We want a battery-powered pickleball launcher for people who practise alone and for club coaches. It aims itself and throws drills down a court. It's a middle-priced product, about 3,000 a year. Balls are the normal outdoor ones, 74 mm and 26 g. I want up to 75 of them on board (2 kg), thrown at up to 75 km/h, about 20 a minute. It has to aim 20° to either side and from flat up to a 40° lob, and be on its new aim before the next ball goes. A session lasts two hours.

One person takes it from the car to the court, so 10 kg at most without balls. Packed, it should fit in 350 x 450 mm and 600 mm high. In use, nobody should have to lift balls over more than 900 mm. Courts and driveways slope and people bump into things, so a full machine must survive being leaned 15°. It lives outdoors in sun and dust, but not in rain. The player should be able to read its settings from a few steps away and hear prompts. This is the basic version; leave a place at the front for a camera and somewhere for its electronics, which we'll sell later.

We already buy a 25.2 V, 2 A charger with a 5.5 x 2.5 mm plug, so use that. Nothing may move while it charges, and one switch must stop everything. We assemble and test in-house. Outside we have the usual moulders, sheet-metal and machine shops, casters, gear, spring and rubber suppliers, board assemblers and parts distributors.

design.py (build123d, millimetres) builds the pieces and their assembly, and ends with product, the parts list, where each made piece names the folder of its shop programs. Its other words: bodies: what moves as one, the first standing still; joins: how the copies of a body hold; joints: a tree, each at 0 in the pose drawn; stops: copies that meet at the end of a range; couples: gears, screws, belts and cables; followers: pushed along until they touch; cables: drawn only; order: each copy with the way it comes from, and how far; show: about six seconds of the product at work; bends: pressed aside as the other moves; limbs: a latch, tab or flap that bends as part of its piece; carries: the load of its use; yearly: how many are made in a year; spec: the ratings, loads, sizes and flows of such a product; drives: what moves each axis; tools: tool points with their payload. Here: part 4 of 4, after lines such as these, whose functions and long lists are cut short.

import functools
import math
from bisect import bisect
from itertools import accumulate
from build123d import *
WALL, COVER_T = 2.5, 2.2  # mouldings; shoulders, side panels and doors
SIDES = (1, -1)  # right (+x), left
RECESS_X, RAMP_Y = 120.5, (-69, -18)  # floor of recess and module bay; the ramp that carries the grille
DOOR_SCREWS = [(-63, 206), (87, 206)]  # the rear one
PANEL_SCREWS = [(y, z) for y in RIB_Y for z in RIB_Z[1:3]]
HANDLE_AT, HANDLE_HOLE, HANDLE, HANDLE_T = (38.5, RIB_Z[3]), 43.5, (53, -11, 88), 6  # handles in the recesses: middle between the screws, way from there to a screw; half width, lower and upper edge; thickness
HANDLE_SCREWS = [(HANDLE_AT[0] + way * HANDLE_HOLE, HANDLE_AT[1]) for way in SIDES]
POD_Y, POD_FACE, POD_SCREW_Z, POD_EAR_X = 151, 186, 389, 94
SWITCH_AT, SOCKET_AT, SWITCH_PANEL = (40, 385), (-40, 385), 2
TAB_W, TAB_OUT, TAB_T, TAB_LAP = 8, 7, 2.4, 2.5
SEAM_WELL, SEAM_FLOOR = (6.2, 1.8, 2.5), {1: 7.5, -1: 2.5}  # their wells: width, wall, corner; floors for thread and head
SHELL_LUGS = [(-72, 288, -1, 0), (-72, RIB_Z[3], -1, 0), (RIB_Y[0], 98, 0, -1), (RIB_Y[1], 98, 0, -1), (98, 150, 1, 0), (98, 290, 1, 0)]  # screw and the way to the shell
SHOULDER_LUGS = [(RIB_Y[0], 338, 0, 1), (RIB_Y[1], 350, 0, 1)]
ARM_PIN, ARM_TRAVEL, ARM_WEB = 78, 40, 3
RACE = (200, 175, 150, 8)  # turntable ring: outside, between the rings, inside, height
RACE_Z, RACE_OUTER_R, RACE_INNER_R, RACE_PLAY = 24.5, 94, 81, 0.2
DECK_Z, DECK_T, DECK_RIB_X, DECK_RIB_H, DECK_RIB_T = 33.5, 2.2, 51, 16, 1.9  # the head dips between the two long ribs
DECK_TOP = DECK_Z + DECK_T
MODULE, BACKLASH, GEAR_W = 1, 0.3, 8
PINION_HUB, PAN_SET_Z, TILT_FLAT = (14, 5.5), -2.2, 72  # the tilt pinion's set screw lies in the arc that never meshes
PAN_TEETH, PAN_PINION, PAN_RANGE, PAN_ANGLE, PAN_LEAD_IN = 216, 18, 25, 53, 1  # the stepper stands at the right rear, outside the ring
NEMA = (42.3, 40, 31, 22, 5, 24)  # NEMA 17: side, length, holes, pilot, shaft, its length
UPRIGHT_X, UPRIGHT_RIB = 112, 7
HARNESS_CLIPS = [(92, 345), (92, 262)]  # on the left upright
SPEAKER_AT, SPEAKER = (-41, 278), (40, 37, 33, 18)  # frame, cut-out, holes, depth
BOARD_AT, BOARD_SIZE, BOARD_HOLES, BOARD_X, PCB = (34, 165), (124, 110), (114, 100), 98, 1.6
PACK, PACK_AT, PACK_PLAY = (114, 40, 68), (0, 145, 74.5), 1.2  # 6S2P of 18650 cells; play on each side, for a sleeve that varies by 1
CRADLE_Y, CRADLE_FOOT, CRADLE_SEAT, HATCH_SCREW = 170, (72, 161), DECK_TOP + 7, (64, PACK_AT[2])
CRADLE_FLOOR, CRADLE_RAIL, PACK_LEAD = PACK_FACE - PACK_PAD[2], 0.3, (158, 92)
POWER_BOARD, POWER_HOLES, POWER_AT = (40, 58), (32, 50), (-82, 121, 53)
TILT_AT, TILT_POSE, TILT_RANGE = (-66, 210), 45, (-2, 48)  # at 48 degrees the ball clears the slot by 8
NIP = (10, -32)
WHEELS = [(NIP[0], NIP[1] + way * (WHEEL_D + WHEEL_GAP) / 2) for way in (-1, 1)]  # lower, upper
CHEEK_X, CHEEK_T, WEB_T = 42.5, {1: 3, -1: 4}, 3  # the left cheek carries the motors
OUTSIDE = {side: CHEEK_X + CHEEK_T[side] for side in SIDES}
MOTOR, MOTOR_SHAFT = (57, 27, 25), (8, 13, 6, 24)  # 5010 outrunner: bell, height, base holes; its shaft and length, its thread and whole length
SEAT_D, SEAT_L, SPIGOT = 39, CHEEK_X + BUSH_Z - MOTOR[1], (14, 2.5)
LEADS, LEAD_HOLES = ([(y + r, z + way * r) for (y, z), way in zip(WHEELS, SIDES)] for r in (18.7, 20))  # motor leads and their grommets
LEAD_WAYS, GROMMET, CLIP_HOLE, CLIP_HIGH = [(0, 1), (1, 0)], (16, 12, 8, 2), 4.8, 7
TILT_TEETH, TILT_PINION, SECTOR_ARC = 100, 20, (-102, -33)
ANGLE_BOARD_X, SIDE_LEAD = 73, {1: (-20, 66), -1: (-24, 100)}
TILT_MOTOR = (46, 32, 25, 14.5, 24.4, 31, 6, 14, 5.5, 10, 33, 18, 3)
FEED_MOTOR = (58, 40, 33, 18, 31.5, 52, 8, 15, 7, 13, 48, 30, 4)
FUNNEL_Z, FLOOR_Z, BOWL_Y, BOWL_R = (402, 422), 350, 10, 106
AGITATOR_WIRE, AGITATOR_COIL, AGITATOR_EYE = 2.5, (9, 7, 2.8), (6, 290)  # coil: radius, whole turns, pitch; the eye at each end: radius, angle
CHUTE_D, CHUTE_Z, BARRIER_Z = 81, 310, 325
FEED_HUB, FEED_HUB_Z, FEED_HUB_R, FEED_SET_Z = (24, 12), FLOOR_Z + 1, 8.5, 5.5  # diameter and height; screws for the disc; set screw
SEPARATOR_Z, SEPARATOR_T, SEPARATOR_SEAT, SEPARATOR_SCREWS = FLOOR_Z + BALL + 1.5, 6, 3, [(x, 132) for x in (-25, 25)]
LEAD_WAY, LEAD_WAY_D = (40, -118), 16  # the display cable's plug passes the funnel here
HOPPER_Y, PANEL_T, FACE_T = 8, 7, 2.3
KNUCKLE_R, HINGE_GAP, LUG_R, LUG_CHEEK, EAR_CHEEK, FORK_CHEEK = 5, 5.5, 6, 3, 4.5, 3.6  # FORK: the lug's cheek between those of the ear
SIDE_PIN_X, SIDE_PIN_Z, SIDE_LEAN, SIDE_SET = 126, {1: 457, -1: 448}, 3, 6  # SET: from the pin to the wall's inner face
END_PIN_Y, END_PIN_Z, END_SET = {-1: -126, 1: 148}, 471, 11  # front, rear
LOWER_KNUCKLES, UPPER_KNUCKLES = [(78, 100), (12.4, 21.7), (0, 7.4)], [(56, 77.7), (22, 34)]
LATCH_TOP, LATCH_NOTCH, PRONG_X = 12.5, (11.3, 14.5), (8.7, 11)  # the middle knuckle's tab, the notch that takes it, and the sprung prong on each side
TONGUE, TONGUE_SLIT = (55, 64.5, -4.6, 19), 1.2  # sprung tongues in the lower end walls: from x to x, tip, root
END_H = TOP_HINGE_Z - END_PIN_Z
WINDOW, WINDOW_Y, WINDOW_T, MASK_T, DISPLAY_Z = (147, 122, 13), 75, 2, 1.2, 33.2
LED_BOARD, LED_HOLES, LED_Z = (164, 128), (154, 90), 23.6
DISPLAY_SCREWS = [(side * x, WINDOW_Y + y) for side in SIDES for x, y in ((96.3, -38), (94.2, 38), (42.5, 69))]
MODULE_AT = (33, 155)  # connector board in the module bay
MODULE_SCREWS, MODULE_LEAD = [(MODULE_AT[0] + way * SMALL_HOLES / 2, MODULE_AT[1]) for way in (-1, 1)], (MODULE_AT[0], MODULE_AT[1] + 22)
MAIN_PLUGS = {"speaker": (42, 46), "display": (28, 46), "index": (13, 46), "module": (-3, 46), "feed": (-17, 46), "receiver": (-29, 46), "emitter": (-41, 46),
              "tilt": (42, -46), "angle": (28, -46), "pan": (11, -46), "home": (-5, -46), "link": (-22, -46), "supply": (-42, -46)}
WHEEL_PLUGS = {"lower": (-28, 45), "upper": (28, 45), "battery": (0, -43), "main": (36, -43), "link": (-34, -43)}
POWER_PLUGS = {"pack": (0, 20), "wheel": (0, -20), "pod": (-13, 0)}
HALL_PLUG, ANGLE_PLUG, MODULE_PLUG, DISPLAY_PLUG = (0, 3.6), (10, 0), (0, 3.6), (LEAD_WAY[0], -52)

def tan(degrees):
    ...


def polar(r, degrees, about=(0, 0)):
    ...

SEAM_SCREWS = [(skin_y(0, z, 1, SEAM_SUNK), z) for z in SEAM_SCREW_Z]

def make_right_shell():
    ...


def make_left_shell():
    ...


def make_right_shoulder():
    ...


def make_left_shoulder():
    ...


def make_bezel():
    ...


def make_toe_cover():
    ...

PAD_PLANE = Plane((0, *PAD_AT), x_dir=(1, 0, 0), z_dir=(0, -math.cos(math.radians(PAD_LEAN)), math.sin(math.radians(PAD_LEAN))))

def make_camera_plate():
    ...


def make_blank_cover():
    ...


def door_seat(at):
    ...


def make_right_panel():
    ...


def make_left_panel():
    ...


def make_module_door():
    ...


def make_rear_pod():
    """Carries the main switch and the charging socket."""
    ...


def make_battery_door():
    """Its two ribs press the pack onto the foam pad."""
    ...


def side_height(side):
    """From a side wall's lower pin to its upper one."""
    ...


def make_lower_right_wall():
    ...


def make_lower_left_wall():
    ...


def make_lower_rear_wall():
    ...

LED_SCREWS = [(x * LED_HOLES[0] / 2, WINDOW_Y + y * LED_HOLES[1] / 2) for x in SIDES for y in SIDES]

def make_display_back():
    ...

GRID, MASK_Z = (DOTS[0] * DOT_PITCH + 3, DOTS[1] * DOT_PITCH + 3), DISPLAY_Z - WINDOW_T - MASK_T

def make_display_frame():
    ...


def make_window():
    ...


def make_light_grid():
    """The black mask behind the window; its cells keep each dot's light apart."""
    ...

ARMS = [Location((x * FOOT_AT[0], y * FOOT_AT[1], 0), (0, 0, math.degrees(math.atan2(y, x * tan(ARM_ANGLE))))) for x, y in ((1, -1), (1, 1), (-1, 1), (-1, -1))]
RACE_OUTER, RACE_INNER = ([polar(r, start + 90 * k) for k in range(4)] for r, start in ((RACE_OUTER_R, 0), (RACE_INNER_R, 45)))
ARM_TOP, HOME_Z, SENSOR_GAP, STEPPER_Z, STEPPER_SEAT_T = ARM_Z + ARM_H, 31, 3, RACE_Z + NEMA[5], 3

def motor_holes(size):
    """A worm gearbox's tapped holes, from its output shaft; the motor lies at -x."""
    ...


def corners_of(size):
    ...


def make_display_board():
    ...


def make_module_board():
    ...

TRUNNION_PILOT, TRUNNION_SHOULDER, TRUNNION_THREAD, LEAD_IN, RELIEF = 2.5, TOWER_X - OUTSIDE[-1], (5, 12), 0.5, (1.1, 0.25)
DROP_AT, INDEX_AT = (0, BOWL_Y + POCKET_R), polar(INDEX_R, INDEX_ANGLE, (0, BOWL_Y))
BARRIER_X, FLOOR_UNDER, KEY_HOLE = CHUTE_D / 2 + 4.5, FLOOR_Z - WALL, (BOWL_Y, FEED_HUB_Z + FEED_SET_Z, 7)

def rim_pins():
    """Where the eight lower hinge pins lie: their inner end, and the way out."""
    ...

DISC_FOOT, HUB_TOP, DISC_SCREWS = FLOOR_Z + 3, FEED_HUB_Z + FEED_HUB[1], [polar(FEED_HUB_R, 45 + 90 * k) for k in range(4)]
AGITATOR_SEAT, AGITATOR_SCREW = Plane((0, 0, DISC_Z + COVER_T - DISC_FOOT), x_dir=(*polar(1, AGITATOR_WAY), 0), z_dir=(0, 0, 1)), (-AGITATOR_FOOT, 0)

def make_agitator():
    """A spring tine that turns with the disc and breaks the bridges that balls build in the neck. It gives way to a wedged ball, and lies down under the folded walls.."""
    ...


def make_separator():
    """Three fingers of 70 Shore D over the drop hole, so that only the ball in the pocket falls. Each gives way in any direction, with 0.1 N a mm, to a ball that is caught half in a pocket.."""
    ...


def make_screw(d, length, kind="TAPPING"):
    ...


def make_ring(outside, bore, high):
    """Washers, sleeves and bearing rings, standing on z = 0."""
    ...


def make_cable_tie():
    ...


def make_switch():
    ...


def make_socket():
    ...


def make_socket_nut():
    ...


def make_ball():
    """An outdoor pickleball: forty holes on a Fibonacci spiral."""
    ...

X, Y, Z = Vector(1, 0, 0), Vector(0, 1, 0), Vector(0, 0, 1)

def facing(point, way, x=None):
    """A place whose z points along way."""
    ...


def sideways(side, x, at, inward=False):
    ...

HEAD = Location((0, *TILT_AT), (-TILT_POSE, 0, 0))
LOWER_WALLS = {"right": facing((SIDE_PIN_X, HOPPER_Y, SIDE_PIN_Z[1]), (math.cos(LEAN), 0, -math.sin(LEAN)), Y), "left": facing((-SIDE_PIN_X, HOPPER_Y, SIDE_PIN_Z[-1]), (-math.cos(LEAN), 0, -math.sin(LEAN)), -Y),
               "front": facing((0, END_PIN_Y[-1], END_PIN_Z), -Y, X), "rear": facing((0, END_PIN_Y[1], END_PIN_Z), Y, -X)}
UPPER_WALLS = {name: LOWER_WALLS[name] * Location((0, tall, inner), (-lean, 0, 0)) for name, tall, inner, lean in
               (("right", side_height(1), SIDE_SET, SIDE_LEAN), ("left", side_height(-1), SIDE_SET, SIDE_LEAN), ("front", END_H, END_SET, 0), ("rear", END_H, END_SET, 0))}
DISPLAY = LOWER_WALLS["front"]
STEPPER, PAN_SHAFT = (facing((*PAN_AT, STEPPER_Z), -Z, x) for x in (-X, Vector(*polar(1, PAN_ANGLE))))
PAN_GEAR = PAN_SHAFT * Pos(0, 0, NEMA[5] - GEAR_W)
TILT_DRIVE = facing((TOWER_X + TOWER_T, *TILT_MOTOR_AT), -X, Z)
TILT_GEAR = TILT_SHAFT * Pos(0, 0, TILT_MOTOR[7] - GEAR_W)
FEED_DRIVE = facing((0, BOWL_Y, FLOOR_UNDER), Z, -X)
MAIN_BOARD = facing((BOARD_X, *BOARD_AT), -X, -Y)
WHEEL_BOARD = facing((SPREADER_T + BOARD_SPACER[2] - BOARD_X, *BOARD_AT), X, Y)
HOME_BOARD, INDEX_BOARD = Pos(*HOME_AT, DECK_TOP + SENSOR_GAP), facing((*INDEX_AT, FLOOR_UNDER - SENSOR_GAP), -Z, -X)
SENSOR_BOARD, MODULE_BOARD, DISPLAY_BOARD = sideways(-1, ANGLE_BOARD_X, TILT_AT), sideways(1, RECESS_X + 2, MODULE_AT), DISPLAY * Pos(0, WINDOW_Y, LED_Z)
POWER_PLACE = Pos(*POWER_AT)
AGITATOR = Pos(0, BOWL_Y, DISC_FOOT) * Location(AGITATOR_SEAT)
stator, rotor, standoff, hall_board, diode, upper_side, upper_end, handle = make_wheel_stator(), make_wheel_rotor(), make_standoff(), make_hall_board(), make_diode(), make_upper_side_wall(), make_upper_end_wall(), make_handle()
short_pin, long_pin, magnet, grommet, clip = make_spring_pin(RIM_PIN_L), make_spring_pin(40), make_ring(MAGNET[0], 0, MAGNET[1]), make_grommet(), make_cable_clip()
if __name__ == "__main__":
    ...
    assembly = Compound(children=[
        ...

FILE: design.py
        *[Pos(x, BOWL_Y + y, HUB_TOP + 3) * make_screw(3, 8, "ISO7380") for x, y in DISC_SCREWS],  # Disc screw
        Pos(*INDEX_AT, DISC_FOOT) * magnet,  # Index magnet-1
        AGITATOR * make_agitator(),  # Agitator-1
        AGITATOR * Pos(*AGITATOR_SCREW, AGITATOR_WIRE) * make_ring(15, 5.3, 1.2),  # Agitator washer-1
        AGITATOR * Pos(*AGITATOR_SCREW, AGITATOR_WIRE + 1.2) * make_screw(4.2, 13),  # Agitator screw-1
        Pos(*DROP_AT, SEPARATOR_Z) * make_separator(),  # Separator-1
        *[Pos(*at, SEPARATOR_Z + SEPARATOR_SEAT) * make_screw(2.9, 9.5) for at in SEPARATOR_SCREWS],  # Separator screw
        sideways(-1, BARRIER_X + 1.1, (DROP_AT[1], BARRIER_Z), True) * diode,  # Barrier emitter-1
        sideways(1, BARRIER_X + 1.1, (DROP_AT[1], BARRIER_Z), True) * diode,  # Barrier receiver-1
        Location() * make_right_shell(),  # Right shell-1
        Location() * make_left_shell(),  # Left shell-1
        Location() * make_right_shoulder(),  # Right shoulder-1
        Location() * make_left_shoulder(),  # Left shoulder-1
        *[sideways(side, UPRIGHT_X + WALL, lug[:2]) * make_screw(3.5, 9.5) for side in SIDES for lug in SHELL_LUGS + SHOULDER_LUGS],  # Shell screw
        *[sideways(-1, SEAM_FLOOR[-1], at) * make_screw(2.9, 9.5) for at in SEAM_SCREWS],  # Seam screw
        Location() * make_bezel(),  # Bezel-1
        Location() * make_toe_cover(),  # Toe cover-1
        Location() * make_camera_plate(),  # Camera plate-1
        Location(PAD_PLANE) * make_blank_cover(),  # Blank cover-1
        Location() * make_rear_pod(),  # Rear pod-1
        *[sideways(side, POD_EAR_X + 2, (POD_Y, POD_SCREW_Z)) * make_screw(2.9, 9.5) for side in SIDES],  # Pod screw
        facing((SWITCH_AT[0], POD_FACE, SWITCH_AT[1]), Y) * make_switch(),  # Main switch-1
        facing((SOCKET_AT[0], POD_FACE, SOCKET_AT[1]), Y) * make_socket(),  # Charging socket-1
        facing((SOCKET_AT[0], POD_FACE - WALL, SOCKET_AT[1]), -Y) * make_socket_nut(),  # Socket nut-1
        Location() * make_battery_door(),  # Battery door-1
        *[facing((side * HATCH_SCREW[0], CRADLE_Y + WALL, HATCH_SCREW[1]), Y) * make_screw(3.5, 13) for side in SIDES],  # Battery door screw
        Location() * make_right_panel(),  # Right panel-1
        Location() * make_left_panel(),  # Left panel-1
        *[sideways(side, UPRIGHT_X + 2, at) * make_screw(2.9, 9.5) for side in SIDES for at in PANEL_SCREWS],  # Panel screw
        *[facing((side * RECESS_X, *HANDLE_AT), X * side, Y * side) * handle for side in SIDES],  # Handle
        *[sideways(side, RECESS_X + HANDLE_T, at) * make_ring(15, 5.3, 1.2) for side in SIDES for at in HANDLE_SCREWS],  # Handle washer
        *[sideways(side, RECESS_X + HANDLE_T + 1.2, at) * make_screw(4.2, 25) for side in SIDES for at in HANDLE_SCREWS],  # Handle screw
        MODULE_BOARD * make_module_board(),  # Module board-1
        *[sideways(1, RECESS_X + 2 + PCB, at) * make_screw(2.2, 6.5) for at in MODULE_SCREWS],  # Module board screw
        Location() * make_module_door(),  # Module door-1
        *[sideways(1, door_seat(at) + 2, at) * make_screw(2.9, 9.5) for at in DOOR_SCREWS],  # Module door screw
        LOWER_WALLS["right"] * make_lower_right_wall(),  # Lower right wall-1
        LOWER_WALLS["left"] * make_lower_left_wall(),  # Lower left wall-1
        LOWER_WALLS["rear"] * make_lower_rear_wall(),  # Lower rear wall-1
        DISPLAY * make_display_back(),  # Display back-1
        DISPLAY * make_display_frame(),  # Display frame-1
        DISPLAY * Pos(0, WINDOW_Y, DISPLAY_Z - WINDOW_T) * make_window(),  # Window-1
        DISPLAY * Pos(0, WINDOW_Y, MASK_Z) * make_light_grid(),  # Light grid-1
        DISPLAY_BOARD * make_display_board(),  # Display board-1
        DISPLAY * Location((LEAD_WAY[0], 10.3, LED_Z - 3.2), (-68, 0, 0)) * make_cable_tie(),  # Cable tie-1
        *[DISPLAY * Pos(*at, LED_Z + PCB) * make_screw(2.9, 9.5) for at in LED_SCREWS],  # Display board screw
        *[DISPLAY * facing((*at, END_SET + PANEL_T - FACE_T), -Z) * make_screw(2.9, 9.5) for at in DISPLAY_SCREWS],  # Display screw
        *[UPPER_WALLS[name] * upper_side for name in ("right", "left")],  # Upper side wall
        *[UPPER_WALLS[name] * upper_end for name in ("front", "rear")],  # Upper end wall
        *[facing(at, way) * short_pin for at, way in rim_pins()],  # Rim pin
        *[place * facing((way * (UPPER_KNUCKLES[0][0] + 2), 0, 0), X * way) * long_pin for place in UPPER_WALLS.values() for way in SIDES],  # Wall pin
        HEAD * Pos(0, *NIP) * make_ball(),  # Ball-1
    ])


def made(material, finish, **more):
    return {"material": material, "finish": finish, **more}


def tapped(d, pitch, holes, z0, z1):
    return [{"male": False, "d": d, "pitch": pitch, "from": [*at, z0], "to": [*at, z1]} for at in holes]


def set_thread(d, pitch, z, bore, outside):
    return [{"male": False, "d": d, "pitch": pitch, "from": [outside / 2, 0, z], "to": [bore / 2, 0, z]}]


def unit(name, material, finish, grams, threads=None):
    return {"bought": name, "material": material, "finish": finish, "grams": grams, **({"threads": threads} if threads else {})}


YELLOW, AMBER, ORANGE, FROSTED = "#ffc20e plastic", "#fbb40a plastic", "#ffa228 plastic", "#d6bd92 plastic"  # the frosted shells let some light through
MADE = {
    "Base": made("PP-GF30", YELLOW), "Outrigger": made("PA6-GF30", YELLOW), "Pan sector": made("acetal (POM)", "white plastic"),
    "Pan pinion": made("brass C360", "brass", threads=set_thread(3, 0.5, PAN_SET_Z, NEMA[4], PINION_HUB[0])),
    "Deck": made("PA6-GF30", ORANGE), "Right upright": made("PC-ABS", "#f08a14 plastic"), "Left upright": made("PC-ABS", "#f08a14 plastic"), "Battery cradle": made("PC-ABS V0", "black plastic"),
    "Tilt pinion": made("brass C360", "brass", threads=set_thread(3, 0.5, GEAR_W / 2, TILT_MOTOR[6], MODULE * TILT_PINION)),
    "Feed hub": made("aluminium 6061-T6", "aluminium", threads=set_thread(4, 0.7, FEED_SET_Z, FEED_MOTOR[6], FEED_HUB[0]) + tapped(3, 0.5, DISC_SCREWS, FEED_HUB[1], 0)),
    "Tilt sector": made("acetal (POM)", "white plastic"), "Cheek": made("aluminium 5052-H32", "black anodised"), "Motor cheek": made("aluminium 5052-H32", "black anodised"),
    "Trunnion": made("stainless steel 303", "stainless steel", threads=tapped(TRUNNION_THREAD[0], 0.8, [(0, 0)], -TRUNNION_PILOT, TRUNNION_THREAD[1] - TRUNNION_PILOT - 2)),
    "Motor seat": made("aluminium 6061-T6", "aluminium"), "Hub bush": made("aluminium 6061-T6", "aluminium"), "Hub": made("PA6-GF30", "#f5820a plastic"), "Guard": made("PA6", "#3c3c3c plastic"),
    "Tread": made("rubber EPDM", "#6b6d6e rubber"),  # cured onto the hub's T-ribs, which get a coat of bonding agent first
    "Scoop half": made("ABS", "#3c3c3c plastic"), "Feeder bowl": made("PA6-GF30", ORANGE), "Feed disc": made("PA6", "black plastic"), "Separator": made("TPU", "black plastic"), "Handle": made("TPU", "black plastic"),
    "Agitator": made("stainless spring steel 301", "stainless steel", flexible=True),
    "Right shell": made("PC", FROSTED), "Left shell": made("PC", FROSTED), "Right shoulder": made("PC-ABS", ORANGE), "Left shoulder": made("PC-ABS", ORANGE),
    "Bezel": made("ASA", YELLOW), "Toe cover": made("ASA", YELLOW), "Camera plate": made("ASA", ORANGE), "Blank cover": made("ASA", ORANGE), "Rear pod": made("ASA", YELLOW), "Battery door": made("ASA", YELLOW),
    "Right panel": made("ASA", YELLOW), "Left panel": made("ASA", YELLOW), "Module door": made("ASA", YELLOW),
    **{name: made("PP-GF30", AMBER) for name in ("Lower right wall", "Lower left wall", "Lower rear wall", "Upper side wall", "Upper end wall", "Display back")},  # a light-stabilised grade
    "Display frame": made("PC-ABS", AMBER), "Light grid": made("ABS", "black plastic"), "Window": made("acrylic", "clear"),
    "Heat spreader": made("aluminium 5052-H32", "aluminium"),
    **{name: made("FR4", "green plastic") for name in ("Main board", "Wheel board", "Power board", "Display board", "Hall board", "Angle board", "Module board")},
}
SCREWS = {  # the metric screws come with a patch of thread lock
    "TAPPING 2.2x6.5": ["Home sensor screw", "Index sensor screw", "Angle board screw", "Module board screw"],
    "TAPPING 2.9x9.5": ["Cradle screw", "Power board screw", "Foot screw", "Outrigger screw", "Pan sector screw", "Speaker screw", "Main board screw", "Tilt sector screw", "Guard screw", "Separator screw", "Pod screw", "Panel screw", "Module door screw", "Display board screw", "Display screw",
                        "Bearing screw", "Seam screw"],
    "TAPPING 2.9x13": ["Wheel board screw"], "TAPPING 3.5x9.5": ["Shell screw"], "TAPPING 3.5x13": ["Scoop screw", "Bowl screw", "Battery door screw"],
    "TAPPING 4.2x13": ["Upright screw", "Agitator screw"], "TAPPING 4.2x25": ["Handle screw"], "TAPPING 4.8x16": ["Post screw"],
    "ISO4026 M3x5": ["Pan set screw"], "ISO4026 M3x6": ["Tilt set screw"], "ISO4026 M4x8": ["Feed set screw"], "ISO7089 M3": ["Tilt motor washer"], "ISO7089 M4": ["Board spacer"], "ISO7089 M6": ["Wheel washer"], "ISO7040 M6": ["Wheel nut"],
    "ISO7380 M3x6": ["Stepper screw"], "ISO7380 M3x8": ["Tilt motor screw", "Disc screw"], "ISO7045 M3x20": ["Wheel motor screw"], "ISO7380 M4x8": ["Feed motor screw"],
    "ISO7380 M4x10": ["Base screw", "Race screw", "Standoff screw"], "ISO7380 M5x10": ["Trunnion screw"],
    "MAGNET 6x3": ["Home magnet", "Index magnet"], "BEARING 6000": ["Bearing outer ring", "Bearing inner ring"],
}
TURNTABLE = "turntable ball bearing ring 200 x 150 x 9, M4"
STEPPER_NAME = "stepper motor 17HS4401 (NEMA 17), 1.5 A, 0.42 N m"
TILT_NAME, FEED_NAME = "worm gear motor JGY-370, 24 V 0.15 A, 30 rpm, 0.5 N m, with lead and XH plug", "worm gear motor 5840-31ZY, 24 V 0.6 A, 10 rpm, 3.5 N m, with lead and XH plug"
WHEEL_NAME = "brushless motor 5010 KV360 (outrunner), 22 V 150 W, keyed 8 mm shaft with M6 end"
BOUGHT = {
    **{name: {"bought": size} for size, names in SCREWS.items() for name in names},
    "Foot": unit("screw-on rubber bumper foot 20 x 10, hole 3.2, with steel washer", "rubber", "#2c2c2a rubber", 3.4),
    "Wave washer": {**unit("light wave spring washer 12 x 6.4, strip 0.2, free height 1.4, 20 N at 0.7", "stainless spring steel 301", "stainless steel", 0.15), "flexible": True},  # drawn flat
    **dict.fromkeys(("Outrigger washer", "Bearing washer"), unit("large washer ISO 7093 M4 x 12", "stainless steel", "stainless steel", 0.8)),
    **dict.fromkeys(("Post washer", "Agitator washer", "Handle washer"), unit("large washer ISO 7093 M5 x 15", "stainless steel", "stainless steel", 1.5)), "Trunnion washer": unit("thick washer DIN 7349 M5, 15 x 2", "stainless steel", "stainless steel", 2.4),
    "Race outer ring": unit(TURNTABLE, "aluminium", "aluminium", 169, tapped(4, 0.7, RACE_OUTER, 0, RACE[3])), "Race inner ring": unit(TURNTABLE, "aluminium", "aluminium", 146, tapped(4, 0.7, RACE_INNER, RACE[3], 0)),
    "Pan stepper": unit(STEPPER_NAME, "laminated steel", "black paint", 276, tapped(3, 0.5, corners_of((NEMA[2], NEMA[2])), 0, -4.5)), "Pan stepper shaft": unit(STEPPER_NAME, "steel", "steel", 5),
    "Tilt gearmotor": unit(TILT_NAME, "zinc alloy", "zinc alloy", 147, tapped(3, 0.5, motor_holes(TILT_MOTOR), 0, -5)), "Tilt gearmotor shaft": unit(TILT_NAME, "steel", "steel", 8.6),
    "Feed gearmotor": unit(FEED_NAME, "zinc alloy", "zinc alloy", 390, tapped(4, 0.7, motor_holes(FEED_MOTOR), 0, -6)), "Feed gearmotor shaft": unit(FEED_NAME, "steel", "steel", 18.7),
    "Wheel motor stator": unit(WHEEL_NAME, "copper on silicon steel", "copper", 100, tapped(3, 0.5, [polar(MOTOR[2] / 2, 90 * k) for k in range(4)], 0, 4)),
    "Wheel motor rotor": unit(WHEEL_NAME, "aluminium and steel", "grey anodised", 85, [{"male": True, "d": MOTOR_SHAFT[2], "pitch": 1, "from": [0, 0, MOTOR[1] + MOTOR_SHAFT[3]], "to": [0, 0, MOTOR[1] + MOTOR_SHAFT[1]]}]),
    "Wheel key": unit("parallel key DIN 6885 A 2 x 2 x 10", "steel", "steel", 0.3),
    "Trunnion spring": {**unit("wave spring washer 14 x 10.2, strip 0.2, free height 1.8, 25 N at 1.0", "stainless spring steel 301", "stainless steel", 0.15), "flexible": True},  # drawn flat
    "Trunnion shim": unit("shim ring 10 x 16 x 1, steel, DIN 988", "steel", "steel", 0.96),
    "Trunnion circlip": unit("shaft circlip DIN 471 10 x 1, groove 9.6 x 1.1", "spring steel", "blackened spring steel", 0.43),
    "Standoff": unit("hexagon standoff M4 x 85, 8 across flats, female both ends", "aluminium", "aluminium", 12, tapped(4, 0.7, [(0, 0)], CHEEK_X, CHEEK_X - 10) + tapped(4, 0.7, [(0, 0)], -CHEEK_X, 10 - CHEEK_X)),
    "Buffer": unit("rubber bumper sleeve 14 x 10 x 8", "rubber", "black rubber", 0.7),
    "Angle magnet": unit("neodymium magnet 6 x 3, magnetised across its diameter", "neodymium", "nickel", 0.64),
    "Grommet": {**unit("push-in rubber grommet for a 12 mm hole, 12 x 8, 4 mm panel", "rubber", "black rubber", 1), "flexible": True},
    **dict.fromkeys(("Cable clip", "Harness clip"), unit("push-mount cable tie 3.6 x 100, for a 4.8 mm hole in a 4 mm panel", "pa66", "black plastic", 0.5)),
    "Cable tie": unit("miniature cable tie, 2.5 wide", "pa66", "black plastic", 0.1),
    "Pack pad": unit("self-adhesive foam pad 80 x 30 x 4", "EPDM foam", "black rubber", 1.4),  # drawn squeezed
    "Pack strip": unit("self-adhesive foam strip 40 x 10 x 2", "EPDM foam", "black rubber", 0.12),
    "Gap pad": unit("self-adhesive thermal gap pad 100 x 20 x 1, 3 W/mK, silicone-free", "rubber, ceramic-filled", "grey rubber", 5),
    "Speaker": unit("square-frame speaker 40 mm, cut-out 37, holes 33 x 33, 4 ohm 3 W", "zinc steel", "zinc steel", 44),  # frame, magnet and cone as one piece
    "Battery pack": unit("lithium-ion pack 6S2P 18650, 21.6 V 5.2 Ah, with protection board, thermistor, 15 A fuse and a lead with an XT60 socket", "cells in PVC sleeve", "blue plastic", 610),
    "Main switch": unit("round rocker switch, hole 23, on-off, 16 A 250 V, on the pod's harness with VH plug", "pa6", "black plastic", 8.5),

    "Charging socket": unit("charging jack DC-022 with break contact, 5.5 x 2.5, 30 V 5 A, on the pod's harness with VH plug", "pa6, glass-filled", "black plastic", 2.6, [{"male": True, "d": 12, "pitch": 1, "from": [0, 0, -14], "to": [0, 0, 0]}]),
    "Socket nut": unit("panel nut M12 x 1", "brass, nickel-plated", "nickel", 2, tapped(12, 1, [(0, 0)], 0, 4.3)),
    "Barrier emitter": unit("infrared LED 3 mm, 940 nm, 20 mA, with lead and ZH plug", "epoxy", "clear", 0.2), "Barrier receiver": unit("phototransistor 3 mm, 940 nm, with lead and GH plug", "epoxy", "black plastic", 0.2),
    "Ball": {**unit("pickleball 74 mm", "HDPE", "#c6dc28 plastic", 26), "prop": True},
    "Rim pin": unit("coiled spring pin, light duty, ISO 8751 4 x 26, stainless", "stainless spring steel 301", "stainless steel", 1.3), "Wall pin": unit("coiled spring pin, light duty, ISO 8751 4 x 40, stainless", "stainless spring steel 301", "stainless steel", 2),
}
PIECES = {**{name: {"folder": name.lower().replace(" ", "_"), **entry} for name, entry in MADE.items()}, **BOUGHT}


# ---- What moves

def copies(name, *numbers):
    return [f"{name}-{k}" for k in numbers]


def first(count, *names):
    return [copy for name in names for copy in copies(name, *range(1, count + 1))]


def run(name, start, count):
    return copies(name, *range(start, start + count))


def spot(place, x=0, y=0, z=0):
    return (place * Pos(x, y, z)).position


def listed(vector):
    return [round(v, 4) + 0.0 for v in vector]


def hinge(name, on, at, axis, **more):
    return {"name": name, "type": "hinge", "on": on, "moves": name, "at": listed(at), "axis": listed(axis), **more}


WALLS = list(LOWER_WALLS)
LOWER_COPY = dict(zip(WALLS, ("Lower right wall-1", "Lower left wall-1", "Display back-1", "Lower rear wall-1")))
UPPER_COPY = dict(zip(WALLS, first(2, "Upper side wall", "Upper end wall")))
FOLDS = {"upper front wall": 180, "upper rear wall": 180, "upper right wall": 180 - SIDE_LEAN, "upper left wall": 180 - SIDE_LEAN,
         "lower left wall": 96, "lower right wall": 92.5, "lower rear wall": 91, "lower front wall": 83.4}  # in the order of folding
WHEEL_NAMES = ("lower wheel", "upper wheel")
SHOT = spot(HEAD, y=-1) - spot(HEAD)
DISPLAY_PARTS = first(1, "Display frame", "Window", "Light grid", "Display board", "Cable tie") + first(4, "Display board screw") + first(6, "Display screw")

BODIES = {
    "base": first(1, "Base", "Pan sector", "Home magnet", "Race outer ring") + first(2, "Pan sector screw") + first(4, "Base screw", "Wave washer", "Outrigger washer", "Outrigger screw"),
    **{f"outrigger {k}": [f"Outrigger-{k}", f"Foot-{k}", f"Foot screw-{k}"] for k in range(1, 5)},
    "pan": first(1, "Deck", "Race inner ring", "Post washer", "Post screw", "Pan stepper", "Battery cradle", "Battery pack", "Right upright", "Left upright", "Tilt gearmotor", "Angle board", "Speaker",
                 "Main board", "Heat spreader", "Gap pad", "Wheel board", "Feeder bowl", "Feed gearmotor", "Separator", "Barrier emitter", "Barrier receiver", "Right shell", "Left shell",
                 "Right shoulder", "Left shoulder", "Bezel", "Toe cover", "Camera plate", "Blank cover", "Rear pod", "Main switch", "Charging socket", "Socket nut", "Battery door",
                 "Right panel", "Left panel", "Module board", "Module door", "Pack pad", "Power board")
    + first(2, "Hall board", "Home sensor screw", "Index sensor screw", "Cradle screw", "Bearing outer ring", "Buffer", "Angle board screw", "Separator screw", "Pod screw", "Battery door screw", "Module board screw", "Module door screw", "Harness clip",
            "Bearing washer", "Bearing screw", "Seam screw", "Handle")
    + first(4, "Race screw", "Stepper screw", "Power board screw", "Tilt motor screw", "Speaker screw", "Main board screw", "Wheel board screw", "Bowl screw", "Feed motor screw", "Tilt motor washer", "Board spacer", "Handle washer", "Handle screw")
    + first(3, "Pack strip") + first(6, "Upright screw") + first(8, "Panel screw", "Rim pin") + first(16, "Shell screw"),
    "pan pinion": first(1, "Pan pinion", "Pan stepper shaft", "Pan set screw"),
    "tilt": first(1, "Cheek", "Motor cheek", "Angle magnet", "Tilt sector", "Trunnion spring", "Trunnion shim") + first(2, "Trunnion", "Trunnion circlip", "Trunnion washer", "Trunnion screw", "Bearing inner ring", "Motor seat", "Wheel motor stator", "Guard", "Scoop half", "Grommet", "Cable clip")
    + first(3, "Tilt sector screw") + first(4, "Scoop screw", "Standoff") + first(8, "Wheel motor screw", "Guard screw", "Standoff screw"),
    "tilt pinion": first(1, "Tilt pinion", "Tilt gearmotor shaft", "Tilt set screw"),
    **{name: [f"{piece}-{k}" for piece in ("Wheel motor rotor", "Wheel key", "Hub bush", "Hub", "Tread", "Wheel washer", "Wheel nut")] for k, name in enumerate(WHEEL_NAMES, 1)},
    "feeder": first(1, "Feed disc", "Feed gearmotor shaft", "Feed hub", "Feed set screw", "Index magnet", "Agitator", "Agitator washer", "Agitator screw") + first(4, "Disc screw"),
    **{f"lower {wall} wall": [LOWER_COPY[wall], *run("Wall pin", 2 * k + 1, 2), *(DISPLAY_PARTS if wall == "front" else [])] for k, wall in enumerate(WALLS)},
    **{f"upper {wall} wall": [UPPER_COPY[wall]] for wall in WALLS},
    "shot": ["Ball-1"],
}


def wall_hinge(name, on, place, holds_by):
    before = dict(list(FOLDS.items())[:list(FOLDS).index(name)])
    return hinge(name, on, spot(place), spot(place) - spot(place, x=1), range=[0, FOLDS[name]], holds_by=holds_by, **({"after": before} if before else {}))


JOINTS = [
    hinge("pan", "base", (0, 0, RACE_Z), Z, range=[-PAN_RANGE, PAN_RANGE]),
    hinge("pan pinion", "pan", spot(STEPPER), Z),
    hinge("tilt", "pan", spot(HEAD), -X, range=[angle - TILT_POSE for angle in TILT_RANGE]),
    hinge("tilt pinion", "pan", spot(TILT_DRIVE), -X),
    *(hinge(name, "tilt", spot(HEAD, 0, *at), X * way) for name, at, way in zip(WHEEL_NAMES, WHEELS, SIDES)),
    hinge("feeder", "pan", spot(FEED_DRIVE), Z),
    *({"name": f"outrigger {k}", "type": "slide", "on": "base", "moves": f"outrigger {k}", "at": listed(spot(arm, -ARM_PIN, 0, ARM_TOP)), "axis": listed(spot(arm) - spot(arm, x=1)),
       "range": [0, ARM_TRAVEL], "holds_by": [f"Wave washer-{k}", f"Outrigger-{k}"]} for k, arm in enumerate(ARMS, 1)),
    *(wall_hinge(f"lower {wall} wall", "pan", LOWER_WALLS[wall], [f"Rim pin-{2 * k + 1}", LOWER_COPY[wall]]) for k, wall in enumerate(WALLS)),
    *(wall_hinge(f"upper {wall} wall", f"lower {wall} wall", UPPER_WALLS[wall], [LOWER_COPY[wall], UPPER_COPY[wall]]) for wall in WALLS),  # by the lower wall's prongs
    {"name": "shot", "type": "slide", "on": "tilt", "moves": "shot", "at": listed(spot(HEAD, 0, *NIP)), "axis": listed(SHOT), "range": [0, 500], "loose": True},
]
STOPS = [*({"joint": f"outrigger {k}", "at": at, "between": [f"Outrigger-{k}", "Base-1"]} for k in range(1, 5) for at in (0, ARM_TRAVEL)),
         *({"joint": f"lower {wall} wall", "at": 0, "between": [LOWER_COPY[wall], "Feeder bowl-1"]} for wall in WALLS),
         *({"joint": f"upper {wall} wall", "at": at, "between": [UPPER_COPY[wall], LOWER_COPY[wall]]} for wall in WALLS for at in (0, FOLDS[f"upper {wall} wall"]))]
LIMBS, FOLLOWERS = [], []
for wall, place in LOWER_WALLS.items():
    tall, inner = (side_height(1 if wall == "right" else -1), SIDE_SET) if wall in ("right", "left") else (END_H, END_SET)
    for k, way in enumerate(SIDES, 1):
        root, plate = tall - HINGE_GAP, END_SET + PANEL_T - FACE_T
        sprung = [(f"{wall} prong {k}", UPPER_COPY[wall], (PRONG_X[0] - 0.5, root + 0.2, inner - 1), (PRONG_X[1] + 1.1, tall + LATCH_TOP + 1, inner + PANEL_T + 1), (sum(PRONG_X) / 2, root, inner), (0, 0, way))]
        if inner == END_SET:
            sprung.append((f"{wall} tongue {k}", "Feeder bowl-1", (TONGUE[0] - 0.5, TONGUE[2] - 0.5, plate - 2), (TONGUE[1] + 0.5, TONGUE[3] - 0.2, plate + FACE_T + 1), (TONGUE[0], TONGUE[3], plate + FACE_T / 2), (-1, 0, 0)))
        for name, catch, low, high, at, axis in sprung:
            x0, x1 = sorted((way * low[0], way * high[0]))
            LIMBS.append({"name": name, "of": LOWER_COPY[wall], "box": [listed((x0, *low[1:])), listed((x1, *high[1:]))], "at": listed(spot(place, way * at[0], *at[1:])), "axis": listed(spot(place, *axis) - spot(place)), "range": [0, 3]})
            FOLLOWERS.append({"joint": name, "between": [name, catch], "toward": -1})
COUPLES = [{"follows": "pan pinion", "drive": "pan", "ratio": PAN_TEETH / PAN_PINION, "between": ["Pan pinion-1", "Pan sector-1"]},
           {"follows": "tilt pinion", "drive": "tilt", "ratio": -TILT_TEETH / TILT_PINION, "between": ["Tilt pinion-1", "Tilt sector-1"]}]
DRIVES = [
    {"joint": "pan", "by": ["Pan stepper-1", "Pan stepper shaft-1"], "rated": 3, "peak": 4, "speed": 60, "brake": False},  # 0.38 N m at the driver's 1.36 A, 12 : 1
    {"joint": "tilt", "by": ["Tilt gearmotor-1", "Tilt gearmotor shaft-1"], "rated": 2, "peak": 3, "speed": 30, "brake": True},  # 25 rpm at 21.6 V, 5 : 1; no brake, but the worm locks itself
    *({"joint": name, "by": [f"Wheel motor stator-{k}", f"Wheel motor rotor-{k}"], "rated": 0.15, "peak": 0.25, "speed": 36000, "brake": False} for k, name in enumerate(WHEEL_NAMES, 1)),  # 0.026 N m an ampere
    {"joint": "feeder", "by": ["Feed gearmotor-1", "Feed gearmotor shaft-1"], "rated": 2.5, "peak": 3.5, "speed": 46, "brake": True},  # 30 balls a minute; no brake, but the worm locks itself
]
JOINS = [
    *([copy, "Motor cheek-1", "snap"] for copy in first(2, "Grommet", "Cable clip")), *([copy, "Left upright-1", "snap"] for copy in first(2, "Harness clip")),
    *([f"{a}-1", f"{b}-1", "glue"] for a, b in (("Pack pad", "Battery cradle"), ("Index magnet", "Feed disc"), ("Barrier emitter", "Feeder bowl"), ("Barrier receiver", "Feeder bowl"), ("Gap pad", "Heat spreader"))),
    ["Bearing outer ring-1", "Right upright-1", "press"], ["Bearing outer ring-2", "Left upright-1", "press"], ["Home magnet-1", "Base-1", "press"],
    *([buffer, "Right upright-1", "press"] for buffer in first(2, "Buffer")), *([copy, "Battery pack-1", "glue"] for copy in first(3, "Pack strip")),
    *([pin, "Feeder bowl-1", "press"] for pin in first(8, "Rim pin")),
    *([pin, LOWER_COPY[wall], "press"] for k, wall in enumerate(WALLS) for pin in run("Wall pin", 2 * k + 1, 2)),
    *([f"{over}-{k}", f"{insert}-{k}", "overmould"] for over, insert in (("Hub", "Hub bush"), ("Tread", "Hub")) for k in (1, 2)),
    ["Angle magnet-1", "Trunnion-2", "glue"], ["Light grid-1", "Display frame-1", "glue"], ["Window-1", "Light grid-1", "glue"], ["Blank cover-1", "Camera plate-1", "snap"], ["Main switch-1", "Rear pod-1", "snap"],
    *([f"{cover}-1", f"{hand} {half}-1", "snap"] for hand in ("Right", "Left") for cover, half in (("Toe cover", "shell"), ("Bezel", "shell"), ("Bezel", "shoulder"), ("Camera plate", "shoulder"))),
    *([f"Trunnion circlip-{k}", f"Trunnion-{k}", "snap"] for k in (1, 2)),
]


# ---- Order of assembly

def put(way, *names, travel=450):
    """A step: whole names stand for their first copy."""
    named = [copy for name in names for copy in ([name if name[0] == "@" or name[-1].isdigit() else f"{name}-1"] if isinstance(name, str) else name)]
    return {"put": named, "from": listed(way), "travel": travel}


def group(name, *steps):
    return {"group": name, "steps": list(steps)}


def hooked(cover):
    """Its right tabs snap into the right shell's forks."""
    return {"put": [cover], "path": [[-TAB_OUT - 1, 0, 0], [0, -120, 0]]}


def turned_way(place, x=0, z=0):
    return spot(place, x, 0, z) - spot(place)


def lower_wall_steps(wall):
    """The wall is set down on the rim, and its two pins are driven in from the ends."""
    pins = list(enumerate(rim_pins(), 1))[2 * WALLS.index(wall):][:2]
    return [put(Z, "@display" if wall == "front" else LOWER_COPY[wall]), *(put(way, f"Rim pin-{k}", travel=100) for k, (_, way) in pins)]


ORDER = [
    *(group(name, put(X, f"Hub bush-{k}"), put(X, f"Hub-{k}"), put(X, f"Tread-{k}")) for k, name in enumerate(WHEEL_NAMES, 1)),
    group("right cheek", put(X, "Cheek"), put(X, "Trunnion-1"), put(-X, "Trunnion washer-1"), put(-X, "Trunnion screw-1"), put(X, "Tilt sector"), put(-X, first(3, "Tilt sector screw"))),
    group("head", put(X, "Motor cheek"), put(-X, "Trunnion-2"), put(X, "Trunnion washer-2"), put(X, "Trunnion screw-2"), put(-X, "Angle magnet", first(2, "Grommet", "Cable clip")), put(X, first(2, "Motor seat")),
          *(put(X, f"Wheel motor stator-{k}", f"Wheel motor rotor-{k}") for k in (1, 2)), put(-X, first(8, "Wheel motor screw")), put(-SHOT, first(2, "Wheel key"), travel=100),
          *(put(X, f"@{name}") for name in WHEEL_NAMES), put(X, first(2, "Wheel washer")), put(X, first(2, "Wheel nut")),
          put(SHOT, first(2, "Guard")), put(X, first(4, "Standoff"), "Scoop half-2"), put(-X, run("Guard screw", 5, 4), run("Scoop screw", 3, 2), run("Standoff screw", 5, 4)), put(X, "Scoop half-1"),
          put(X, "@right cheek"), put(X, first(4, "Guard screw", "Standoff screw"), first(2, "Scoop screw"))),
    group("right side", put(X, "Right upright"), put(-X, "Bearing outer ring-1", "Bearing inner ring-1"), put(-X, "Bearing washer-1"), put(-X, "Bearing screw-1"),
          put(X, "Tilt gearmotor", "Tilt gearmotor shaft"), put(-X, first(4, "Tilt motor washer")), put(-X, first(4, "Tilt motor screw"), first(2, "Buffer")),
          put(-X, "Tilt pinion"), put(turned_way(TILT_GEAR, x=1), "Tilt set screw", travel=20), put(X, "Speaker"), put(X, first(4, "Speaker screw")), put(-X, "Main board"), put(-X, first(4, "Main board screw"))),
    group("left side", put(X, "Left upright"), put(X, "Bearing outer ring-2", "Bearing inner ring-2"), put(X, "Bearing washer-2"), put(X, "Bearing screw-2"), put(X, first(2, "Harness clip")),
          put(X, "Heat spreader"), put(X, "Gap pad", first(4, "Board spacer")), put(X, "Wheel board"), put(X, first(4, "Wheel board screw"))),
    group("cradle", put(Y, "Battery cradle"), put(Y, "Pack pad")),
    group("pack", put(Y, "Battery pack"), *(put(way, f"Pack strip-{k}") for k, way in enumerate((X, Z, -X), 1))),
    group("stepper", put(Z, "Pan stepper", "Pan stepper shaft"), put(-Z, "Pan pinion"), put(turned_way(PAN_GEAR, x=1), "Pan set screw", travel=40)),
    group("deck", put(Z, "Deck"), put(Z, "@stepper"), put(-Z, first(4, "Stepper screw")), put(Z, "Hall board-1", "@cradle", "Power board"), put(Z, first(2, "Home sensor screw", "Cradle screw"), first(4, "Power board screw"))),
    *(group(f"outrigger {k}", put(Z, f"Outrigger-{k}"), put(-Z, f"Foot-{k}"), put(-Z, f"Foot screw-{k}")) for k in range(1, 5)),
    group("feeder", put(Z, "Feeder bowl"), put(-Z, "Feed gearmotor", "Feed gearmotor shaft"), put(Z, first(4, "Feed motor screw"), "Feed hub"), put(-X, "Feed set screw"), put(-Z, "Hall board-2"), put(-Z, first(2, "Index sensor screw")),
          put(-X, "Barrier emitter", travel=150), put(X, "Barrier receiver", travel=8)),
    group("disc", put(Z, "Feed disc"), put(-Z, "Index magnet")),
    group("camera plate", put(Z, "Camera plate"), put(PAD_PLANE.z_dir, "Blank cover")),
    group("pod", put(Y, "Rear pod"), put(Y, "Main switch", "Charging socket"), put(-Y, "Socket nut")),
    group("display front", put(Y, "Display frame"), put(-Y, "Light grid"), put(-Y, "Window")),
    group("display", put(Y, "Display back"), put(-Y, "Cable tie"), put(-Y, "Display board"), put(-Y, first(4, "Display board screw")), put(-Y, "@display front"), put(Y, first(6, "Display screw"))),
    put(Z, "Base"), put(Z, "Race outer ring", "Race inner ring"), put(-Z, first(4, "Base screw")), put(Z, "Pan sector", "Home magnet"), put(Z, first(2, "Pan sector screw")),
    *(put(-Z, f"@outrigger {k}") for k in range(1, 5)), *(put(-Z, first(4, name)) for name in ("Wave washer", "Outrigger washer", "Outrigger screw")),
    put(Z, "@deck"), put(Z, first(4, "Race screw")), put(-Z, "Post washer"), put(-Z, "Post screw"),
    put(-X, "@left side"), put(-X, run("Upright screw", 4, 3)), put(X, "@head"), put(X, "Trunnion spring"), put(X, "@right side"), put(X, first(3, "Upright screw")),
    put(X, "Trunnion circlip-1"), put(-X, "Trunnion shim"), put(-X, "Trunnion circlip-2"), put(-X, "Angle board"), put(-X, first(2, "Angle board screw")),
    put(Z, "@feeder"), put(Z, first(4, "Bowl screw")), put(Z, "@disc"), put(Z, first(4, "Disc screw")), put(Z, "Agitator"), put(Z, "Agitator washer"), put(Z, "Agitator screw"),
    put(Z, "Separator"), put(Z, first(2, "Separator screw")),
    *lower_wall_steps("front"),  # before the shells, while its lead can be plugged into the main board
    put(X, "Right shell"), put(X, "Right shoulder"), put(X, first(8, "Shell screw")), hooked("Toe cover-1"), hooked("Bezel-1"), hooked("@camera plate"), put(-X, "@pod"),
    put(-X, "Left shell"), put(-X, "Left shoulder"), put(-X, run("Shell screw", 9, 8), first(2, "Seam screw"), "Pod screw-2"), put(X, "Pod screw-1"),
    put(X, "Right panel"), put(X, first(4, "Panel screw"), "Module board"), put(X, first(2, "Module board screw")), put(X, "Module door"), put(X, first(2, "Module door screw")),
    put(X, "Handle-1"), put(X, first(2, "Handle washer")), put(X, first(2, "Handle screw")),
    put(-X, "Left panel"), put(-X, run("Panel screw", 5, 4)),
    put(-X, "Handle-2"), put(-X, run("Handle washer", 3, 2)), put(-X, run("Handle screw", 3, 2)),
    *(step for wall in WALLS if wall != "front" for step in lower_wall_steps(wall)),
    *(put(Z, UPPER_COPY[wall]) for wall in WALLS), *(put(turned_way(UPPER_WALLS[wall], x=way), f"Wall pin-{2 * k + 1 + j}", travel=120) for k, wall in enumerate(WALLS) for j, way in enumerate(SIDES)),
    put(Y, "@pack"), put(Y, "Battery door"), put(Y, first(2, "Battery door screw")), put(SHOT, "Ball"),
]


# ---- Cables

def lead(d, colour, *corners, bend=4.2):
    """A cable along straight runs with round corners. A corner is a point on the turning body, or (point, body)."""
    corners = [(Vector(c[0]), c[1]) if len(tuple(c)) == 2 else (Vector(c), "pan") for c in corners]
    ways = [(b[0] - a[0]).normalized() for a, b in zip(corners, corners[1:])]
    through = [(corners[0][1], corners[0][0], ways[0])]
    for (point, body), come, go in zip(corners[1:], ways, ways[1:]):
        reach = bend * d * tan(come.get_angle(go) / 2)
        through += [(body, point - come * reach, come), (body, point + go * reach, go)] if reach > 0.5 else [(body, point, go)]
    through.append((corners[-1][1], corners[-1][0], ways[-1]))
    return {"d": d, "finish": f"{colour} plastic", "through": [[body, [round(v, 2) for v in point], listed(way)] for body, point, way in through]}


def cores(count, *corners):
    """A sensor's thin wires side by side: plus, minus and signals."""
    corners, found = [Vector(c) for c in corners], []
    first_way, last_way = (corners[1] - corners[0]).normalized(), (corners[-1] - corners[-2]).normalized()
    for k, colour in enumerate(("red", "black", "yellow", "white")[:count]):
        shift = Vector(1, 1, -1) * 0.6 * (k - (count - 1) / 2)
        start, end = (at + shift - way * shift.dot(way) for at, way in ((corners[0], first_way), (corners[-1], last_way)))
        found.append(lead(0.8, colour, start, *(at + shift for at in corners[1:-1]), end, bend=12))
    return found


def plug(name, out, shift=0, board=MAIN_BOARD, places=MAIN_PLUGS):
    """A cable's first run: from its plug, square to the board."""
    return [spot(board, places[name][0] + shift, places[name][1], PCB + z) for z in (0, out)]


def wheel_plug(name, out, shift=0):
    return plug(name, out, shift, WHEEL_BOARD, WHEEL_PLUGS)[::-1]


def side_entry(board, at, run_in):
    return [spot(board, at[0], at[1] + y, PCB + 1.5) for y in (run_in, 0)]


def wheel_lead(k, run):
    """From the stator through grommet and clip; a service loop follows."""
    at, end = LEADS[k], [v + run * way for v, way in zip(LEADS[k], LEAD_WAYS[k])]
    return [(spot(HEAD, x, *place), "tilt") for x, place in ((SEAT_L - CHEEK_X + 2, at), (LEAD_X, at), (LEAD_X, end))]


LEAD_X, LANE_Z, HARNESS_X = -OUTSIDE[-1] - CLIP_HIGH, DECK_TOP + DECK_RIB_H + 3, WALL + UPRIGHT_RIB + CLIP_HIGH - UPRIGHT_X
SWITCH_TAGS = [(SWITCH_AT[0], POD_FACE - 25, SWITCH_AT[1] + z) for z in (-3.5, 3.5)]
SOCKET_TAGS = [(SOCKET_AT[0], POD_FACE - 18.5, SOCKET_AT[1] + z) for z in (0, 4, -4)]
POLES = ((1, "red"), (-1, "black"))


def tag(place, size, way, off):
    """A gearmotor's terminal."""
    return spot(place, size[3] - size[0] - size[5] - 4 - off[0], way * 0.33 * size[4], -size[2] / 2 + off[1])


def power_plug(name, out, shift):
    return plug(name, out, shift, POWER_PLACE, POWER_PLUGS)


def harness(k, colour, end):
    """One of the pod's three wires: from its plug on the power board, through the two clips, to a tag."""
    pin, (dx, dy), (upper, lower) = Vector(*power_plug("pod", 0, 0)[0]) + Y * 3.96 * (k - 1), polar(0.9, 120 * k), HARNESS_CLIPS
    return lead(1.5, colour, pin, pin + Z * 160, *((HARNESS_X + dx, y + dy, z + past) for (y, z), past in ((lower, -17), (upper, 17))), (-62, 136 + 3 * k, end[2]), (end[0], 146 + 3 * k, end[2]), end)


CABLES = [
    *(lead(3, colour, *((x, PACK_LEAD[0] - 2 * way, PACK_LEAD[1]) for x in (-PACK[0] / 2, POWER_AT[0] + 3.6 * way)), *power_plug("pack", 20, 3.6 * way)[::-1]) for way, colour in POLES),
    *(lead(3, colour, *power_plug("wheel", 34 + 2 * way, 3.6 * way), (-74 + 2 * way, 44 + 3.6 * way, 90), *wheel_plug("battery", 26, 3.6 * way)) for way, colour in POLES),
    harness(0, "red", SOCKET_TAGS[0]), harness(1, "black", SOCKET_TAGS[1]), harness(2, "blue", SWITCH_TAGS[0]),
    lead(1.5, "blue", SWITCH_TAGS[1], (SWITCH_AT[0], 144, SWITCH_TAGS[1][2]), (SOCKET_AT[0], 157, SOCKET_TAGS[2][2]), SOCKET_TAGS[2]),
    lead(4, "black", *plug("supply", 30), (64, 46, LANE_Z), (-60, 46, LANE_Z), *wheel_plug("main", 33)),
    lead(4, "grey", *plug("link", 30), (64, 38, LANE_Z), (-57, 38, LANE_Z), *wheel_plug("link", 36)),
    lead(4, "black", *wheel_lead(0, 50), (-53, -30, 150), *wheel_plug("lower", 39), bend=3.5),
    lead(4, "black", *wheel_lead(1, 28), (-55, 28, 160), *wheel_plug("upper", 34), bend=3.5),
    lead(3, "black", *plug("pan", 20), *(spot(STEPPER, 0, -NEMA[0] / 2 - y, 4.5 - NEMA[1]) for y in (22, 5))),
    *cores(3, *plug("home", 14), (80, 26, 80), (62, 56, LANE_Z), (30, 64, LANE_Z), *side_entry(HOME_BOARD, HALL_PLUG, 16)),
    *cores(3, *plug("index", 22), (76, -20, 340), *side_entry(INDEX_BOARD, HALL_PLUG, 21.6)),
    *cores(4, *plug("angle", 22), (74, 30, LANE_Z), (-74, 30, LANE_Z), (-74, 10, 100), (-74, *SIDE_LEAD[-1]), (-124, *SIDE_LEAD[-1]), (-124, -52, 125), (-98, -56, 155),
         *(spot(SENSOR_BOARD, *ANGLE_PLUG, PCB + z) for z in (25, 0))),
    *(lead(1.6, colour, *plug("tilt", 18, 1.25 * way), (80, SIDE_LEAD[1][0] - 1.5 * way, SIDE_LEAD[1][1]), (122, SIDE_LEAD[1][0] - 1.5 * way, SIDE_LEAD[1][1]), (122, tag(TILT_DRIVE, TILT_MOTOR, way, (0, 0)).Y, 69),
           tag(TILT_DRIVE, TILT_MOTOR, way, (14, 0)), tag(TILT_DRIVE, TILT_MOTOR, way, (2, 0))) for way, colour in POLES),
    *(lead(1.6, colour, *plug("feed", 18, 1.25 * way), tag(FEED_DRIVE, FEED_MOTOR, way, (0, -30)), tag(FEED_DRIVE, FEED_MOTOR, way, (0, -1.4))) for way, colour in POLES),
    *(lead(1.2, colour, *plug("receiver", 20, -1.25 * way), *((x, DROP_AT[1] + 1.25 * way, BARRIER_Z) for x in (76, BARRIER_X + 5.1))) for way, colour in POLES),
    *(lead(1.2, colour, *plug("emitter", 18, -1.25 * way), *((x, 128 + way, BARRIER_Z) for x in (82, -70)), (-70 - way, DROP_AT[1] - 1.25 * way, BARRIER_Z), (-BARRIER_X - 5.1, DROP_AT[1] - 1.25 * way, BARRIER_Z))
      for way, colour in POLES),
    lead(2.4, "black", *plug("speaker", 20), (76, SPEAKER_AT[0], SPEAKER_AT[1] - 10), (UPRIGHT_X - SPEAKER[3], SPEAKER_AT[0], SPEAKER_AT[1] - 10)),
    *cores(4, *plug("module", 20), (77, 28.5, 234), (100.6, 28.5, 234), (100.6, 29, MODULE_LEAD[1]), *side_entry(MODULE_BOARD, MODULE_PLUG, MODULE_LEAD[1] - MODULE_AT[1] - MODULE_PLUG[1])),
    lead(3.6, "black", *plug("display", 28), (68, -20, 290), (68, -110, 345), (*LEAD_WAY, 385), (*LEAD_WAY, 430),
         *((spot(DISPLAY, LEAD_WAY[0], y, z), "lower front wall") for y, z in ((-12, 0), (9.8, LED_Z - 2.1), (WINDOW_Y + DISPLAY_PLUG[1], LED_Z - 2.1)))),
]

product = {
    "name": "Pickleball launcher",
    "yearly": 3000,
    "pieces": PIECES,
    "bodies": BODIES,
    "joins": JOINS,
    "joints": JOINTS,
    "stops": STOPS,
    "limbs": LIMBS,
    "followers": FOLLOWERS,
    "bends": [["Agitator-1", walls[wall]] for wall in WALLS for walls in (LOWER_COPY, UPPER_COPY)],  # the walls lay it down as they fold
    "couples": COUPLES,
    "drives": DRIVES,
    "tools": [{"on": "Cheek-1", "at": listed(spot(HEAD, 0, *NIP)), "payload_kg": 0.026}, {"on": "Feeder bowl-1", "at": [0, HOPPER_Y, 600], "payload_kg": 2}],
    # Rails: 21.6 V from the pack (15 A fuse and protection inside) through the power board's MOSFET, which ramps it up in 6 ms, to the wheel board; the controllers hold the draw under 12 A.
    #   The main switch carries only that MOSFET's gate current, 0.5 mA, in series with the charging socket's break contact: either cuts every drive.
    #   From the wheel board through a 5 A fuse to the main board, which makes 5 V, 2 A (display, speaker, module, Hall switches) and 3.3 V (controller, angle sensor).
    #   The charging socket reaches the pack through a self-resetting 3 A fuse and a diode on the power board, so that its pin is dead; the charger, 25.2 V 2 A, stays outside.
    # Wheel motors: two three-phase bridges on the wheel board, 10 A peak, speed from back EMF; "lower", "upper"; commands over "link", whose RUN line holds both in reset.
    # Pan stepper: two chopping H-bridges, "pan". Tilt and feed gearmotors: one H-bridge each, "tilt", "feed"; their worms hold without a brake.
    # Sensors: pan home and feeder index (Hall switches), "home", "index"; tilt angle (magnetic encoder on I2C, all round, zeroed at a buffer), "angle"; ball barrier, "emitter", "receiver"; tip-over on the main board.
    "cables": CABLES,
    "order": ORDER,
    "show": [
        {"move": {"pan": -PAN_RANGE, "tilt": -35, "feeder": 45, "lower wheel": 540, "upper wheel": 540}, "seconds": 1.5},
        {"move": {"pan": PAN_RANGE, "tilt": 0, "feeder": 135, "lower wheel": 1440, "upper wheel": 1440}, "seconds": 2},
        {"move": {"pan": 0, "tilt": -20, "feeder": 180, "lower wheel": 2160, "upper wheel": 2160}, "seconds": 1.2},
        {"light": True, "seconds": 0.3},
        {"move": {"shot": 500, "feeder": 225, "lower wheel": 2880, "upper wheel": 2880}, "seconds": 1, "steady": True},
    ],
    "carries": [{"on": ["Feeder bowl-1"], "newtons": 20}],  # 75 balls
    "spec": {"grams": 8000, "volts": 21.6},
}
